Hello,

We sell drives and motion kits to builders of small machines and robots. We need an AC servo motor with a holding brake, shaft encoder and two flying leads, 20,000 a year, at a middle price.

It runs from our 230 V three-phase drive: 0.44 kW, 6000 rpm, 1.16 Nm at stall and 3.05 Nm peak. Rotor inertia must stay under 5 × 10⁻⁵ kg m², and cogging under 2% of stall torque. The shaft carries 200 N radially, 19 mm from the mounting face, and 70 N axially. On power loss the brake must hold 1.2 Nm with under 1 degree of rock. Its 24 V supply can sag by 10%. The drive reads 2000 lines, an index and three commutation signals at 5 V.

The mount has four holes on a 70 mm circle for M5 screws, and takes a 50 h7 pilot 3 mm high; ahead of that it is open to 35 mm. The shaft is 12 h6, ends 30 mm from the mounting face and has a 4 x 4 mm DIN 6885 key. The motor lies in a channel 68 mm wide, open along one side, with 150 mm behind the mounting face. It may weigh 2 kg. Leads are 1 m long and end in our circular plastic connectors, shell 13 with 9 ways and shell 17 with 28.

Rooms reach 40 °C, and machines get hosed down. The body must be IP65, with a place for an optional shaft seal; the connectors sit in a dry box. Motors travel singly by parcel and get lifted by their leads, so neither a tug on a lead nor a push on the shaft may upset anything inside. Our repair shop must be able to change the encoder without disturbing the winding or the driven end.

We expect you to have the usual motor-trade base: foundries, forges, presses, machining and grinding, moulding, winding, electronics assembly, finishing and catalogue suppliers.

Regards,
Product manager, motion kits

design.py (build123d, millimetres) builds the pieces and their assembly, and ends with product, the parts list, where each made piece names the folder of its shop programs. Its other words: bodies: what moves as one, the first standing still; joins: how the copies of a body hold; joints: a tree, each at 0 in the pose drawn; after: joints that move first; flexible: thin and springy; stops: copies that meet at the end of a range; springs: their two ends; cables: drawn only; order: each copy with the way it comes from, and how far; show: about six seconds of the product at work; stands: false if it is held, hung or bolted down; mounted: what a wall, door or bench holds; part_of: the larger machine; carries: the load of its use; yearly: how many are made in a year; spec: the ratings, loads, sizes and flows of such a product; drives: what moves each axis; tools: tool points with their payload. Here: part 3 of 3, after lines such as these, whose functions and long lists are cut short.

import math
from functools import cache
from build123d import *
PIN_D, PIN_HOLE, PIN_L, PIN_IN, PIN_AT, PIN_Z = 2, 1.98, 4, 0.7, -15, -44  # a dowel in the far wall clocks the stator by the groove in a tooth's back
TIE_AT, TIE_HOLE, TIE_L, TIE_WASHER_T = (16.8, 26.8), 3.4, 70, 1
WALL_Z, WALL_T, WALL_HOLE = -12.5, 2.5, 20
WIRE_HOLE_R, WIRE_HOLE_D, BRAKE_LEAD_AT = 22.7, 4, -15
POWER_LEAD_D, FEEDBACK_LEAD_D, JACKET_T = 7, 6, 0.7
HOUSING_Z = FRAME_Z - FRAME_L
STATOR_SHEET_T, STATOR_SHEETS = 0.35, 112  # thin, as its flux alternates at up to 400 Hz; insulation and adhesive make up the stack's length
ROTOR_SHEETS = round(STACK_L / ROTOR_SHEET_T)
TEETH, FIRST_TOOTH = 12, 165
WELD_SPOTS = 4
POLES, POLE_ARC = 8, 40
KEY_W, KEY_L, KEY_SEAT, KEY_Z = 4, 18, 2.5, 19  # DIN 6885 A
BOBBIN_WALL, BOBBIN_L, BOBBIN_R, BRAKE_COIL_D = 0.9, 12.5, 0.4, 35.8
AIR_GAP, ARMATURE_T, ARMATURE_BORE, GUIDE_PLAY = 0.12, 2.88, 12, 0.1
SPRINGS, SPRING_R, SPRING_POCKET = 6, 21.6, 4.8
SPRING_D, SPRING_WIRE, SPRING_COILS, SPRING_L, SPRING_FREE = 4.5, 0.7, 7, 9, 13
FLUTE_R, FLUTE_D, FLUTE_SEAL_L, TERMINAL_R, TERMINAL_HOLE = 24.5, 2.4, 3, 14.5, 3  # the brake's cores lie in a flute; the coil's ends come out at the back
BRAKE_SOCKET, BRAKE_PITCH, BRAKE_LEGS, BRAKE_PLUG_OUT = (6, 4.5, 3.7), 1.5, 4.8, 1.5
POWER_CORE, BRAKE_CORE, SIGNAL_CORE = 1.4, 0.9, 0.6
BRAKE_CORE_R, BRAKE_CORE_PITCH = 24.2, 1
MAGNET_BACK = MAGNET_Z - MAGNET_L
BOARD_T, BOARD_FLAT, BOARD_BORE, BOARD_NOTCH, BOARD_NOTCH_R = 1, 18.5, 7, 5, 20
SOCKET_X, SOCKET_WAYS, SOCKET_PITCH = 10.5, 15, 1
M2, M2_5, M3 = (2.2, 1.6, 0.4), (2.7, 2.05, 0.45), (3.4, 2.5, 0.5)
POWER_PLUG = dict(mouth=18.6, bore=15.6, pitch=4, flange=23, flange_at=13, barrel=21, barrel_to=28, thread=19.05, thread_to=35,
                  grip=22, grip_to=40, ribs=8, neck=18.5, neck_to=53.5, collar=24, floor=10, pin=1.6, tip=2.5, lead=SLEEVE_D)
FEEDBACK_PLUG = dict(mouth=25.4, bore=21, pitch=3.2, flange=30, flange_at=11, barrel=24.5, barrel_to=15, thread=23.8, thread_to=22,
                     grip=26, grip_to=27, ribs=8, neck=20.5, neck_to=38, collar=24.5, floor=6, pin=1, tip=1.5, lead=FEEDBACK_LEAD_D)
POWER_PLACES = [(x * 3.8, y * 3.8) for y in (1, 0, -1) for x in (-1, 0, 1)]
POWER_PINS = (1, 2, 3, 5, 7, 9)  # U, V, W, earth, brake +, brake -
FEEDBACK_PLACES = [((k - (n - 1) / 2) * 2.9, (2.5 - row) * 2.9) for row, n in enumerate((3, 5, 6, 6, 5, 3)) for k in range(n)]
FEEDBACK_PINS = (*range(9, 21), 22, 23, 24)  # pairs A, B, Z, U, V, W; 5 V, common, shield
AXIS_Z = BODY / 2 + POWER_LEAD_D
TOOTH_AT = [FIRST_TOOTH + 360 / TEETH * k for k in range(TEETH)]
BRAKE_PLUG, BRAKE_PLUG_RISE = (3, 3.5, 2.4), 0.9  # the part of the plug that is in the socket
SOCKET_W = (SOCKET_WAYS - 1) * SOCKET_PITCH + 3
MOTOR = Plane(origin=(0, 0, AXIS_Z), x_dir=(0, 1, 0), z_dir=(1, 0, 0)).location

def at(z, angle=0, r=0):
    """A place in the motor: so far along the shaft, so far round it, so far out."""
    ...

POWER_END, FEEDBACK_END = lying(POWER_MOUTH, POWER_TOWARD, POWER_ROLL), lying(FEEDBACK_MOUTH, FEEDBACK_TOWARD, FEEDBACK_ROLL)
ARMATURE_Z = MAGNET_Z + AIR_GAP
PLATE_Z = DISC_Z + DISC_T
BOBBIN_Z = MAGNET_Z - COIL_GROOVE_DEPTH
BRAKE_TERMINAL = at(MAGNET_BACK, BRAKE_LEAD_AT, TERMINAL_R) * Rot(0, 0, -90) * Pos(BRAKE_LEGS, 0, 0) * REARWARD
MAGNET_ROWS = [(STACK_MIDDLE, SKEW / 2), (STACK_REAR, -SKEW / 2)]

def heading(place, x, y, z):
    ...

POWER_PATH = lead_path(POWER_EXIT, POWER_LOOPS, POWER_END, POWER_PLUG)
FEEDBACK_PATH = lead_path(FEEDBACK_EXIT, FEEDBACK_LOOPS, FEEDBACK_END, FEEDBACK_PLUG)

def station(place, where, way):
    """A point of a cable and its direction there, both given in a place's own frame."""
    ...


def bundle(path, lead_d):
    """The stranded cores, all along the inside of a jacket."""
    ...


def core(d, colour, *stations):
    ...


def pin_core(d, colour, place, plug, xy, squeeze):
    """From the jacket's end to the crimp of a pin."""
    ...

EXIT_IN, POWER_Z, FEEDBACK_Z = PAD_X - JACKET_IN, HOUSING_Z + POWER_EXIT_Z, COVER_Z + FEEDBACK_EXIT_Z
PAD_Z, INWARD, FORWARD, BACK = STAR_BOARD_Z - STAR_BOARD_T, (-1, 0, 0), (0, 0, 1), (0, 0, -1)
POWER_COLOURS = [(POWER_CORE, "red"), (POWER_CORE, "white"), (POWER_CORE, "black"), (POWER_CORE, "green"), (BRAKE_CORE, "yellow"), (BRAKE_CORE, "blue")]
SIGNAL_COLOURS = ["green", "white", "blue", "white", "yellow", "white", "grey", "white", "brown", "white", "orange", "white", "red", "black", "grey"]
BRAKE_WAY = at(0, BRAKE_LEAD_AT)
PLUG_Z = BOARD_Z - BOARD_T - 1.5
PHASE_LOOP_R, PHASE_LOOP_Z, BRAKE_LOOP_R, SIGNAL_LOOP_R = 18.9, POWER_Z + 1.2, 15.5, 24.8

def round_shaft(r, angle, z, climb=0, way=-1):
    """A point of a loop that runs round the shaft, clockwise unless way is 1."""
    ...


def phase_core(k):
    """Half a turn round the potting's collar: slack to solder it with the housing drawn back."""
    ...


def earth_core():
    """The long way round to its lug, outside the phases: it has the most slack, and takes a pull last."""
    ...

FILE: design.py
def brake_core(colour, side):
    """Through the wall and along the flute, then a turn round the encoder's boss to the plug: slack to hold the plug outside while the brake goes in."""
    y, r, z = side * BRAKE_CORE_PITCH / 2, BRAKE_LOOP_R + side * BRAKE_PITCH / 2, MAGNET_BACK - BRAKE_PLUG_RISE - BRAKE_PLUG[2] / 2
    return core(BRAKE_CORE, colour, station(MOTOR, (EXIT_IN, y + 0.6, POWER_Z - 1.6 - side * BRAKE_CORE / 2), INWARD),
                station(BRAKE_WAY, (WIRE_HOLE_R + 0.8, y, HOUSING_Z + WALL_Z - 1.5), (0, -0.1, -1)), station(BRAKE_WAY, (BRAKE_CORE_R, y, PLATE_Z), BACK),
                station(BRAKE_WAY, (BRAKE_CORE_R, y, MAGNET_BACK), BACK), station(BRAKE_WAY, (r + 4.5, 4.5, z - 1), (-1, 1, 0)),
                *[round_shaft(r, angle, z, way=1) for angle in range(30, 300, 30)],
                station(BRAKE_TERMINAL, (BRAKE_PLUG_OUT, -side * BRAKE_PITCH / 2, MAGNET_BACK - z), INWARD))


def coil_end(side):
    r = TERMINAL_R + side * BRAKE_PITCH / 2
    return core(0.4, "white", station(BRAKE_WAY, (r, 0, BOBBIN_Z + BOBBIN_WALL), BACK), station(BRAKE_WAY, (r, 0, MAGNET_BACK + 2.7), BACK))


def signal_core(k):
    """Once round the encoder and clear of it, slack to plug in with the cover off; then to one way of the plug."""
    out, back = (SIGNAL_CORE * (place - 1.5) for place in divmod(k, 4))
    r, z, last_z = SIGNAL_LOOP_R + out, FEEDBACK_Z + back, PLUG_Z + back
    x, y = BOARD_FLAT - 1 + 0.3 * k, ((SOCKET_WAYS - 1) / 2 - k) * SOCKET_PITCH
    return core(SIGNAL_CORE, SIGNAL_COLOURS[k], station(MOTOR, (EXIT_IN, -out, z), INWARD), round_shaft(r - 4, -32, z),
                *[round_shaft(r, angle, z) for angle in range(-90, -260, -30)], round_shaft(r, -275, (z + last_z) / 2, -0.25), round_shaft(r, -310, last_z),
                station(MOTOR, (x, SOCKET_W / 2 + 2.5, last_z), (0.02 * k, -1, 0)), station(MOTOR, (x, y + 3, last_z), (0, -1, 0)),
                station(MOTOR, (x - 3, y, PLUG_Z), INWARD), station(MOTOR, (SOCKET_X + 2, y, PLUG_Z), INWARD))


# Rails, all from the external drive, which holds the fuses, the motor's thermal model and the stop circuit (it slows the shaft, drops the brake, then cuts the phases):
#   230 V three-phase, 3.8 A at stall, 11 A peak: power pins 1, 2, 3 -> 0.5 mm2 cores -> connection board -> four coils in series to the star point
#   protective earth: power pin 5 -> earth lug on the brake housing; bare joint faces and the screws carry it to frame, shield and cover
#   24 V, 0.38 A: power pins 7, 9 -> brake plug and socket -> brake coil; its suppressor is at the drive
#   5 V, 0.25 A: feedback pins 22, 23 (24: shield) -> encoder plug -> encoder board and emitter -> header -> detector board
#   A, B, Z, U, V, W: detector -> two RS-422 drivers -> feedback pins 9 to 20
CABLES = [
    bundle(POWER_PATH, POWER_LEAD_D), bundle(FEEDBACK_PATH, FEEDBACK_LEAD_D),
    *[phase_core(k) for k in range(3)], earth_core(),
    brake_core("yellow", 1), brake_core("blue", -1), coil_end(1), coil_end(-1),
    *[signal_core(k) for k in range(SOCKET_WAYS)],
    *[pin_core(*wire, POWER_END, POWER_PLUG, POWER_PLACES[n - 1], 0.45) for wire, n in zip(POWER_COLOURS, POWER_PINS)],
    *[pin_core(SIGNAL_CORE, colour, FEEDBACK_END, FEEDBACK_PLUG, FEEDBACK_PLACES[n - 1], 0.3) for colour, n in zip(SIGNAL_COLOURS, FEEDBACK_PINS)],
]


# ================================================================ product

def copies(name, count, first=1):
    return [f"{name}-{first + k}" for k in range(count)]


def made(material, finish, folder):
    return {"folder": folder, "material": material, "finish": finish}


def put(names, way=None, travel=20, **more):
    step = {"put": [names] if isinstance(names, str) else names, **more}
    return {**step, "from": [round(v, 4) for v in way], "travel": travel} if way is not None else step


def thread(male, d, pitch, z0, z1):
    return [{"male": male, "d": d, "pitch": pitch, "from": [0, 0, z0], "to": [0, 0, z1]}]


FRONT, REAR, FAR = (1, 0, 0), (-1, 0, 0), (0, 1, 0)
STACKS = [copies("Stator sheet", STATOR_SHEETS, 1 + tooth * STATOR_SHEETS) for tooth in range(TEETH)]
CORE = copies("Rotor sheet", ROTOR_SHEETS)
WELDED = [STATOR_SHEETS * (2 * k + 1) // (2 * WELD_SPOTS) for k in range(WELD_SPOTS)]
MAGNETS = [copies("Rotor magnet", POLES, 1 + row * POLES) for row in (0, 1)]
RESIN = "filled epoxy potting resin, class F"
CPC_THREAD = 25.4 / 20


def tooth_steps(tooth):
    place, first = at(0, TOOTH_AT[tooth]), 2 * tooth + 1
    return {"group": f"tooth {tooth + 1}", "steps": [
        put(STACKS[tooth][0]), *[put(name, FRONT, 2) for name in STACKS[tooth][1:]],
        put(f"Slot liner-{first}", heading(place, 0, 1, 0), 8), put(f"Slot liner-{first + 1}", heading(place, 0, -1, 0), 8),
        put(f"Tooth insulator-{first}", FRONT, 8), put(f"Tooth insulator-{first + 1}", REAR, 8),
        put(f"Stator coil-{tooth + 1}", in_place="wound")]}


def with_washer(name, screw, washer, tip_way, length):
    """A screw that comes with its lock washer on."""
    return {"group": name, "steps": [put(screw), put(f"Lock washer-{washer}", tip_way, length + 2)]}


def connector_pieces(name, plug, shell):
    unit, clamp = f"CPC receptacle, shell {shell}, free-hanging, with crimp pins", f"CPC cable clamp, shell {shell.split('-')[0]}"
    ends = (plug["thread"], CPC_THREAD, -plug["barrel_to"], -plug["thread_to"])
    black = {"finish": "black plastic", "material": "PA6-GF30"}
    return {f"{name} receptacle": {"bought": unit, **black, "threads": thread(True, *ends)},
            f"{name} pin": {"bought": unit, "finish": "gold", "material": "brass C360"},
            f"{name} backshell": {"bought": clamp, **black, "threads": thread(False, *ends)},
            f"{name} saddle": {"bought": clamp, **black}}


def connector_steps(name, place, pins, first_screw):
    behind, aside = heading(place, 0, 0, -1), heading(place, 0, -1, 0)
    return {"group": f"{name} connector", "steps": [
        put(f"{name} receptacle-1"), put(copies(f"{name} pin", len(pins)), behind, 35), put(f"{name} backshell-1", behind, 12),
        put(f"{name} saddle-1", aside, 10), put(copies("Saddle screw", 2, first_screw), aside, 20)]}


product = {
    "name": "AC servo motor, 60 mm frame, with brake, encoder and leads",
    "yearly": 20000,
    "pieces": {
        "Front shield": made("aluminium A380", "aluminium", "front_shield"),
        "Stator frame": made("aluminium 6063-T6", "black paint", "stator_frame"),
        "Brake housing": made("aluminium A380", "aluminium", "brake_housing"),
        "Encoder cover": made("aluminium A380", "aluminium", "encoder_cover"),
        "Lead clamp": made("steel DC01", "zinc steel", "lead_clamp"),
        "Warning label": made("PET", "white plastic", "label"),
        "Nameplate": made("PET", "#8d8f92 plastic", "label"),
        "Hot-surface sign": made("PET", "yellow plastic", "label"),
        "Stator sheet": made("electrical steel M270-35A", "steel", "stator_sheet"),  # the strip comes insulated on both faces, with a weldable C-5 film
        "Slot liner": made("PET", "white plastic", "slot_liner"),  # class F polyester laminate
        "Tooth insulator": made("PBT-GF30 V0", "#e6dcc0 plastic", "tooth_insulator"),
        "Stator coil": {"bought": "enamelled copper winding wire 0.63, grade 2, class H, 30 turns", "material": "copper", "finish": "copper", "grams": 9},
        "Connection board": made("FR4", "green plastic", "connection_board"),
        "Front potting": {"bought": RESIN, "finish": "#3a3a3a plastic", "grams": 10},
        "Rear potting": {"bought": RESIN, "finish": "#3a3a3a plastic", "grams": 15},
        "Stator pin": {"bought": "ISO2338 2x4"},
        "Shaft": made("steel C45", "steel", "shaft"),
        "Key": {"bought": "parallel key DIN 6885 A 4x4x18", "material": "steel C45", "finish": "steel"},
        "Hub key": {"bought": "parallel key DIN 6885 A 2x2x6", "material": "steel C45", "finish": "steel"},
        "Rotor sheet": made("electrical steel M400-50A", "steel", "rotor_sheet"),  # the strip comes insulated on both faces
        "Balance plate": made("brass C260", "brass", "balance_plate"),
        "Rotor magnet": {"bought": "arc magnet NdFeB N42SH, R15.8 x R13 x 40 deg x 20", "finish": "nickel", "grams": 4.2},
        "Rotor wrap": {"bought": "resin-impregnated glass banding tape 0.2", "finish": "#d9cf9f plastic", "grams": 1.5},
        "Front bearing inner ring": {"bought": "BEARING 6002"},  # all four bearings are sealed, greased and of clearance C3
        "Front bearing outer ring": {"bought": "BEARING 6002"},
        "Rear bearing inner ring": {"bought": "BEARING 6000"},
        "Rear bearing outer ring": {"bought": "BEARING 6000"},
        "Circlip": {"bought": "internal circlip DIN 472 32x1.2", "material": "spring steel", "finish": "blackened steel", "flexible": True},
        "Wave washer": {"bought": "wave spring washer for a 26 mm bearing, free height 2.3, 90 N at 1.5", "material": "spring steel", "finish": "blackened steel", "flexible": True},
        "Shaft circlip": {"bought": "external circlip DIN 471 15x1", "material": "spring steel", "finish": "blackened steel", "flexible": True},
        "Front bearing O-ring": {"bought": "ORING 32x1.5", "material": "rubber NBR"},
        "Bearing O-ring": {"bought": "ORING 26x1.5", "material": "rubber NBR"},
        "Lock washer": {"bought": "spring lock washer DIN 7980 M3, captive on its screw", "material": "spring steel", "finish": "zinc steel"},
        "O-ring": {"bought": "ORING 53x1", "material": "rubber NBR"},
        "Magnet body": made("sintered steel", "blackened steel", "magnet_body"),  # soft magnetic iron powder
        "Brake bobbin": made("PBT-GF30 V0", "black plastic", "brake_bobbin"),
        "Brake coil": {"bought": "enamelled copper winding wire 0.2, 1200 turns, 63 ohm, coil 24 V 9 W", "material": "copper", "finish": "copper", "grams": 32},
        "Brake potting": {"bought": RESIN, "finish": "#3a3a3a plastic", "grams": 1},
        "Flute seal": {"bought": "neutral-curing sealant, 150 C", "finish": "white plastic", "grams": 0.02},
        "Brake socket": {"bought": "keyed 2-way connector pair, pitch 1.5, 2 A, 125 C", "finish": "#e6dcc0 plastic", "grams": 0.1},
        "Brake plug": {"bought": "keyed 2-way connector pair, pitch 1.5, 2 A, 125 C", "finish": "white plastic", "grams": 0.1},
        "Brake spring": made("spring steel", "steel", "brake_spring"),
        "Armature": made("steel DC01", "nickel", "armature"),
        "Friction disc": made("bakelite", "#4a3b2e plastic", "friction_disc"),  # phenolic holding-brake lining, friction 0.4 on nickel
        "Brake plate": made("steel DC01", "nickel", "brake_plate"),
        "Brake hub": made("sintered steel", "steel", "brake_hub"),
        "Spacer": made("stainless steel 303", "stainless steel", "spacer"),
        "Encoder housing": made("aluminium A380", "aluminium", "encoder_housing"),
        "Encoder bearing inner ring": {"bought": "BEARING 6800"},
        "Encoder bearing outer ring": {"bought": "BEARING 6800"},
        "Encoder shim": {"bought": "bearing spacer ring 10 x 12.4 x 0.6", "material": "stainless steel 304", "finish": "stainless steel"},
        "Encoder wave washer": {"bought": "wave spring washer for a 19 mm bearing, free height 1.8, 8 N at 0.6", "material": "spring steel", "finish": "blackened steel", "flexible": True},
        "Encoder bung": {"bought": "blanking plug for a 7 mm hole", "material": "rubber FKM", "finish": "black rubber"},
        "Encoder hub": made("stainless steel 303", "stainless steel", "encoder_hub"),
        "Code disc": {"bought": "glass code disc 31.5 x 10 with a flat, 2000 lines, index, 8-pole commutation tracks", "material": "glass", "finish": "clear", "grams": 2},
        "Tether": made("stainless spring steel 301", "stainless steel", "tether"),
        "Dust ring": made("PC", "black plastic", "dust_ring"),
        "Detector board": made("FR4", "green plastic", "detector_board"),
        "Encoder board": made("FR4", "green plastic", "encoder_board"),
        "Emitter": {"bought": "collimating point-source infrared LED, 850 nm, 50 mA, 125 C, surface-mount, 4 across", "finish": "clear", "grams": 0.05},
        "Board header": {"bought": "pin header 2 x 5, pitch 1.27", "finish": "black plastic", "grams": 0.2},
        "Encoder socket": {"bought": "keyed 15-way connector pair, pitch 1, 105 C", "finish": "#e6dcc0 plastic", "grams": 0.3},
        "Encoder plug": {"bought": "keyed 15-way connector pair, pitch 1, 105 C", "finish": "white plastic", "grams": 0.2},
        "Earth lug": {"bought": "crimp ring terminal M3, protective earth", "material": "copper", "finish": "tin"},
        "Power grommet": {"bought": "strain-relief grommet for a 7 mm cable", "material": "rubber NBR", "finish": "black rubber"},
        "Feedback grommet": {"bought": "strain-relief grommet for a 6 mm cable", "material": "rubber NBR", "finish": "black rubber"},
        "Power ferrule": {"bought": "flanged crimp ferrule for a 7 mm jacket", "material": "brass C260", "finish": "nickel"},
        "Feedback ferrule": {"bought": "flanged crimp ferrule for a 6 mm jacket", "material": "brass C260", "finish": "nickel"},
        "Power lead": {"bought": "motor cable 4 x 0.5 + 2 x 0.14 mm2, 600 V, 7 mm, 1 m", "material": "rubber CR", "finish": "black rubber", "grams": 75},
        "Feedback lead": {"bought": "shielded encoder cable 7 x 2 x 0.08 mm2, 6 mm, 1 m", "material": "rubber CR", "finish": "black rubber", "grams": 50},
        "Shrink sleeve": {"bought": "heat-shrink tube 9.5, 40 long", "material": "TPE", "finish": "black rubber"},

        **connector_pieces("Power", POWER_PLUG, "13-9"),
        **connector_pieces("Feedback", FEEDBACK_PLUG, "17-28"),
        # screws into metal that have no lock washer have a locking patch
        "Tie screw": {"bought": "long pan-head tie screw, M3 x 70, class 8.8", "material": "bolt steel 23MnB4", "finish": "zinc steel",
                      "threads": thread(True, 3, M3[2], 20 - TIE_L, -TIE_L)},
        "Cover screw": {"bought": "ISO7045 M2.5x8", "finish": "zinc steel"},
        "Spacer screw": {"bought": "ISO7380 M2.5x14"},
        "Brake screw": {"bought": "ISO4762 M3x25"},
        "Hub screw": {"bought": "ISO4762 M3x8"},  # holds the hub on the shaft; the dog takes the torque
        "Tether screw": {"bought": "ISO7045 M2x4"},
        "Board screw": {"bought": "ISO7045 M2x10"},
        "Earth screw": {"bought": "ISO7045 M3x8"},
        "Clamp screw": {"bought": "ISO7045 M2.5x5"},
        "Saddle screw": {"bought": "TAPPING 2.9x16"},
    },
    "bodies": {  # the friction disc turns with the rotor, and also slides on its hub by half the gap
        "housing": ["Front shield-1"],
        "rotor": ["Shaft-1", "Key-1", "Hub key-1", *CORE, *copies("Balance plate", 2), *MAGNETS[0], *MAGNETS[1], "Rotor wrap-1", "Front bearing inner ring-1", "Shaft circlip-1",
                  "Rear bearing inner ring-1", "Brake hub-1", "Friction disc-1", "Encoder hub-1", *copies("Encoder bearing inner ring", 2), "Encoder shim-1", "Code disc-1", "Hub screw-1"],
        "armature": ["Armature-1"],
    },
    "joins": [
        # the insulated sheets of a tooth, and those of the rotor, are stacked in a jig with adhesive and baked into one block; the wound teeth are laser spot-welded at their outer seams
        *[[a, b, "glue"] for stack in (*STACKS, CORE) for a, b in zip(stack, stack[1:])],
        *[[STACKS[tooth][k], STACKS[tooth - 1][k], "weld"] for tooth in range(TEETH) for k in WELDED],
        [STACKS[0][STATOR_SHEETS // 2], "Stator frame-1", "press"], ["Stator pin-1", "Stator frame-1", "press"],
        *[[name, resin, "glue"] for name in copies("Stator coil", TEETH) for resin in ("Front potting-1", "Rear potting-1")], ["Connection board-1", "Rear potting-1", "glue"],
        *[[f"Stator coil-{k // 2 + 1}", f"{piece}-{k + 1}", "tie"] for piece in ("Tooth insulator", "Slot liner") for k in range(2 * TEETH)],
        *[[name, "Connection board-1", "solder"] for name in copies("Stator coil", TEETH)],
        *[[name, "Shaft-1", "press"] for name in (*CORE, *copies("Balance plate", 2), "Key-1", "Hub key-1", "Front bearing inner ring-1", "Rear bearing inner ring-1")],
        ["Brake hub-1", "Shaft-1", "glue"],  # retaining compound for 175 C
        *[[name, other, "glue"] for row, plate in zip(MAGNETS, copies("Balance plate", 2)) for name in row for other in (plate, "Rotor wrap-1")],
        ["Front bearing outer ring-1", "Front shield-1", "press"],  # it takes all thrust: each ring lies between a shoulder and a circlip
        ["Bearing O-ring-1", "Rear bearing outer ring-1", "press"],  # only the rubber's grip: the ring slides under the wave washer
        ["Brake coil-1", "Brake bobbin-1", "tie"], ["Brake bobbin-1", "Magnet body-1", "glue"], ["Brake socket-1", "Magnet body-1", "glue"],
        ["Brake potting-1", "Magnet body-1", "glue"], ["Flute seal-1", "Magnet body-1", "glue"],
        *[[name, "Encoder housing-1", "glue"] for name in copies("Encoder bearing outer ring", 2)],
        *[[name, "Encoder hub-1", "press"] for name in copies("Encoder bearing inner ring", 2)],
        ["Code disc-1", "Encoder hub-1", "glue"], ["Detector board-1", "Encoder housing-1", "glue"],
        ["Board header-1", "Detector board-1", "solder"], ["Board header-1", "Encoder board-1", "solder"], ["Encoder socket-1", "Encoder board-1", "solder"],
        ["Emitter-1", "Encoder board-1", "solder"], ["Encoder bung-1", "Encoder board-1", "press"],
        ["Power ferrule-1", "Power lead-1", "crimp"], ["Feedback ferrule-1", "Feedback lead-1", "crimp"],
        ["Power lead-1", "Power grommet-1", "press"], ["Feedback lead-1", "Feedback grommet-1", "press"],
        ["Shrink sleeve-1", "Power lead-1", "press"],  # shrunk on
        ["Shrink sleeve-1", "Power saddle-1", "clamp"], ["Feedback lead-1", "Feedback saddle-1", "clamp"],
        ["Warning label-1", "Stator frame-1", "glue"], ["Nameplate-1", "Stator frame-1", "glue"], ["Hot-surface sign-1", "Stator frame-1", "glue"],
    ],
    "joints": [
        {"name": "shaft", "type": "hinge", "on": "housing", "moves": "rotor", "at": [0, 0, AXIS_Z], "axis": FRONT, "after": {"brake": AIR_GAP}},
        {"name": "brake", "type": "slide", "on": "housing", "moves": "armature", "at": [ARMATURE_Z, 0, AXIS_Z], "axis": REAR, "range": [0, AIR_GAP]},
    ],
    "stops": [{"joint": "brake", "at": 0, "between": ["Armature-1", "Friction disc-1"]}, {"joint": "brake", "at": AIR_GAP, "between": ["Armature-1", "Magnet body-1"]}],
    "springs": [{"copy": f"Brake spring-{k + 1}", "from": ["housing", list(at(ARMATURE_Z - SPRING_L, 360 / SPRINGS * k, SPRING_R).position)],
                 "to": ["armature", list(at(ARMATURE_Z, 360 / SPRINGS * k, SPRING_R).position)]} for k in range(SPRINGS)],
    # all twelve coils and sixteen magnets drive it; the rated torque is that at stall
    "drives": [{"joint": "shaft", "by": ["Stator coil-1", "Rotor magnet-1"], "rated": 1.16, "peak": 3.05, "speed": 36000, "brake": True}],
    "tools": [{"on": "Shaft-1", "at": [KEY_Z, 0, AXIS_Z], "payload_kg": 20}],  # the 200 N radial rating, as a weight on the shaft
    "cables": CABLES,
    "order": [
        *[tooth_steps(tooth) for tooth in range(TEETH)],
        {"group": "stator", "steps": [put("@tooth 1"), *[put([f"@tooth {tooth}"], REAR, 60) for tooth in range(2, TEETH + 1)], put("Connection board-1", REAR, 8),
                                      put("Front potting-1", in_place="poured"), put("Rear potting-1", in_place="poured")]},
        {"group": "frame", "steps": [put("Stator frame-1"), put("Stator pin-1", heading(at(0, PIN_AT), 1, 0, 0), 6), put("@stator", REAR, 60)]},
        {"group": "rotor core", "steps": [put(CORE[0]), *[put(name, REAR, 2) for name in CORE[1:]]]},
        {"group": "rotor", "steps": [
            put("Shaft-1"), put("Balance plate-1", REAR, 105), put("@rotor core", REAR, 105),
            *[put(name, heading(at(0, 360 / POLES * k + skew), 1, 0, 0), 8) for row, (_, skew) in zip(MAGNETS, MAGNET_ROWS) for k, name in enumerate(row)],
            put("Balance plate-2", REAR, 65), put("Rotor wrap-1", in_place="wound"), put(["Rear bearing inner ring-1", "Rear bearing outer ring-1"], REAR, 52),
            put("Hub key-1", FAR, 6), put("Brake hub-1", REAR, 42)]},
        {"group": "motor", "steps": [
            put("Front shield-1"), put("Front bearing O-ring-1", REAR, 12), put(["Front bearing inner ring-1", "Front bearing outer ring-1"], REAR, 18), put("Circlip-1", REAR, 8),
            put("O-ring-1", REAR, 6), put("@rotor", REAR, 50), put("Shaft circlip-1", FRONT, 34), put("@frame", REAR, 110)]},
        {"group": "brake coil", "steps": [put("Brake bobbin-1"), put("Brake coil-1", in_place="wound")]},
        # the disc is centred on a splined mandrel as the springs close on it; the spacers are graded to give the gap
        {"group": "brake", "steps": [
            put("Magnet body-1"), put("@brake coil", FRONT, 15), put("Brake socket-1", REAR, 6), put("Brake potting-1", in_place="poured"),
            put(copies("Brake spring", SPRINGS), FRONT, 12), put(copies("Spacer", 3), FRONT, 10),
            put("Armature-1", FRONT, 10), put("Friction disc-1", FRONT, 10), put("Brake plate-1", FRONT, 10), put(copies("Spacer screw", 3), FRONT, 17)]},
        {"group": "detector", "steps": [put("Detector board-1"), put("Board header-1", REAR, 5)]},
        {"group": "encoder board", "steps": [put("Encoder board-1"), put("Encoder socket-1", REAR, 5), put("Emitter-1", FRONT, 5)]},
        {"group": "encoder", "steps": [
            put("Encoder housing-1"), put("@detector", REAR, 10), put("Encoder hub-1", REAR, 16), put(["Encoder bearing inner ring-1", "Encoder bearing outer ring-1"], FRONT, 14),
            put("Encoder shim-1", FRONT, 10), put("Encoder wave washer-1", FRONT, 10), put(["Encoder bearing inner ring-2", "Encoder bearing outer ring-2"], FRONT, 10),
            put("Tether-1", FRONT, 10), put(copies("Tether screw", 3), FRONT, 10),
            put("Code disc-1", REAR, 10), put("Dust ring-1", REAR, 10), put("@encoder board", REAR, 10), put(copies("Board screw", 4), REAR, 12)]},
        *[with_washer(f"tie screw {k}", f"Tie screw-{k}", k, FRONT, TIE_L) for k in range(1, 5)], with_washer("earth screw", "Earth screw-1", 5, REAR, 8),
        {"group": "cover", "steps": [put("Encoder cover-1"), put("Feedback ferrule-1", FAR, 8), put("Feedback grommet-1", FAR, 8), put("Lead clamp-2", FAR, 14),
                                     put(copies("Clamp screw", 2, 3), FAR, 10)]},
        connector_steps("Power", POWER_END, POWER_PINS, 1), connector_steps("Feedback", FEEDBACK_END, FEEDBACK_PINS, 3),
        put("Brake housing-1"), put("Wave washer-1", FRONT, 20), put("Bearing O-ring-1", FRONT, 16), put("O-ring-2", FRONT, 6), put("O-ring-3", REAR, 6),
        # each lead comes with its clamp and grommet threaded on and its ferrule crimped, and gets its connector last
        put("Power ferrule-1", FAR, 8), put("Power grommet-1", FAR, 8), put("Lead clamp-1", FAR, 14), put("Power lead-1", in_place="threaded"), put(copies("Clamp screw", 2), FAR, 10),
        put("Earth lug-1", FRONT, 16), put("@earth screw", FRONT, 20),
        # the motor stops 25 short of the housing while the three phase cores are soldered into their wells and laid round the collar
        put("@motor", FRONT, 60), *[put(f"@tie screw {k}", REAR, 75) for k in range(1, 5)],
        put("Shrink sleeve-1", in_place="threaded"), put("@Power connector", heading(POWER_END, 0, 0, 1), 40),
        # the brake goes in released, with the shaft turning slowly, until the spline has met
        put("@brake", REAR, 40), put(copies("Brake screw", 3), REAR, 36), put("Flute seal-1", in_place="poured"),
        put("Brake plug-1", path=[[round(v, 3) for v in heading(BRAKE_TERMINAL, BRAKE_PLUG[0] + 0.3, 0, 0)], [-15, 0, 0]]),
        put(copies("Spacer", 3, 4), REAR, 14), put("@encoder", REAR, 16), put("Hub screw-1", REAR, 14), put("Encoder bung-1", REAR, 5), put(copies("Spacer screw", 3, 4), REAR, 28),
        put("Encoder plug-1", FAR, 6), put("@cover", REAR, 22), put("@Feedback connector", (0, -1, 0), 40), put("Feedback lead-1", in_place="threaded"),
        put(copies("Cover screw", 4), REAR, 26), put("Key-1", FAR, 8), put("Warning label-1", (0, 0, 1), 5), put("Nameplate-1", (0, -1, 0), 5), put("Hot-surface sign-1", FAR, 5),
    ],
    "show": [{"move": {"brake": AIR_GAP}, "seconds": 0.5}, {"move": {"shaft": 90}, "seconds": 0.7}, {"move": {"shaft": 180}, "seconds": 0.7},
             {"move": {"shaft": 1440}, "seconds": 2.2}, {"move": {"shaft": 1080}, "seconds": 1.2}, {"move": {"brake": 0}, "seconds": 0.5}],
    "carries": [{"on": ["Shaft-1"], "newtons": 200}],
    "stands": False, "mounted": ["Front shield-1"], "part_of": "robot or machine axis",
    # IP65 holds for the housing; at the shaft it needs the lip seal that is sold separately, and the connectors are unsealed
    "spec": {"grams": 1800, "volts": 230, "watts": 440, "ip": 65, "mates": [["Front shield-1", "PCD 70"]],
             "loads": [{"joint": "shaft", "newton_metres": 3.05}, {"on": "Shaft-1", "newtons": 70, "way": REAR}]},
}
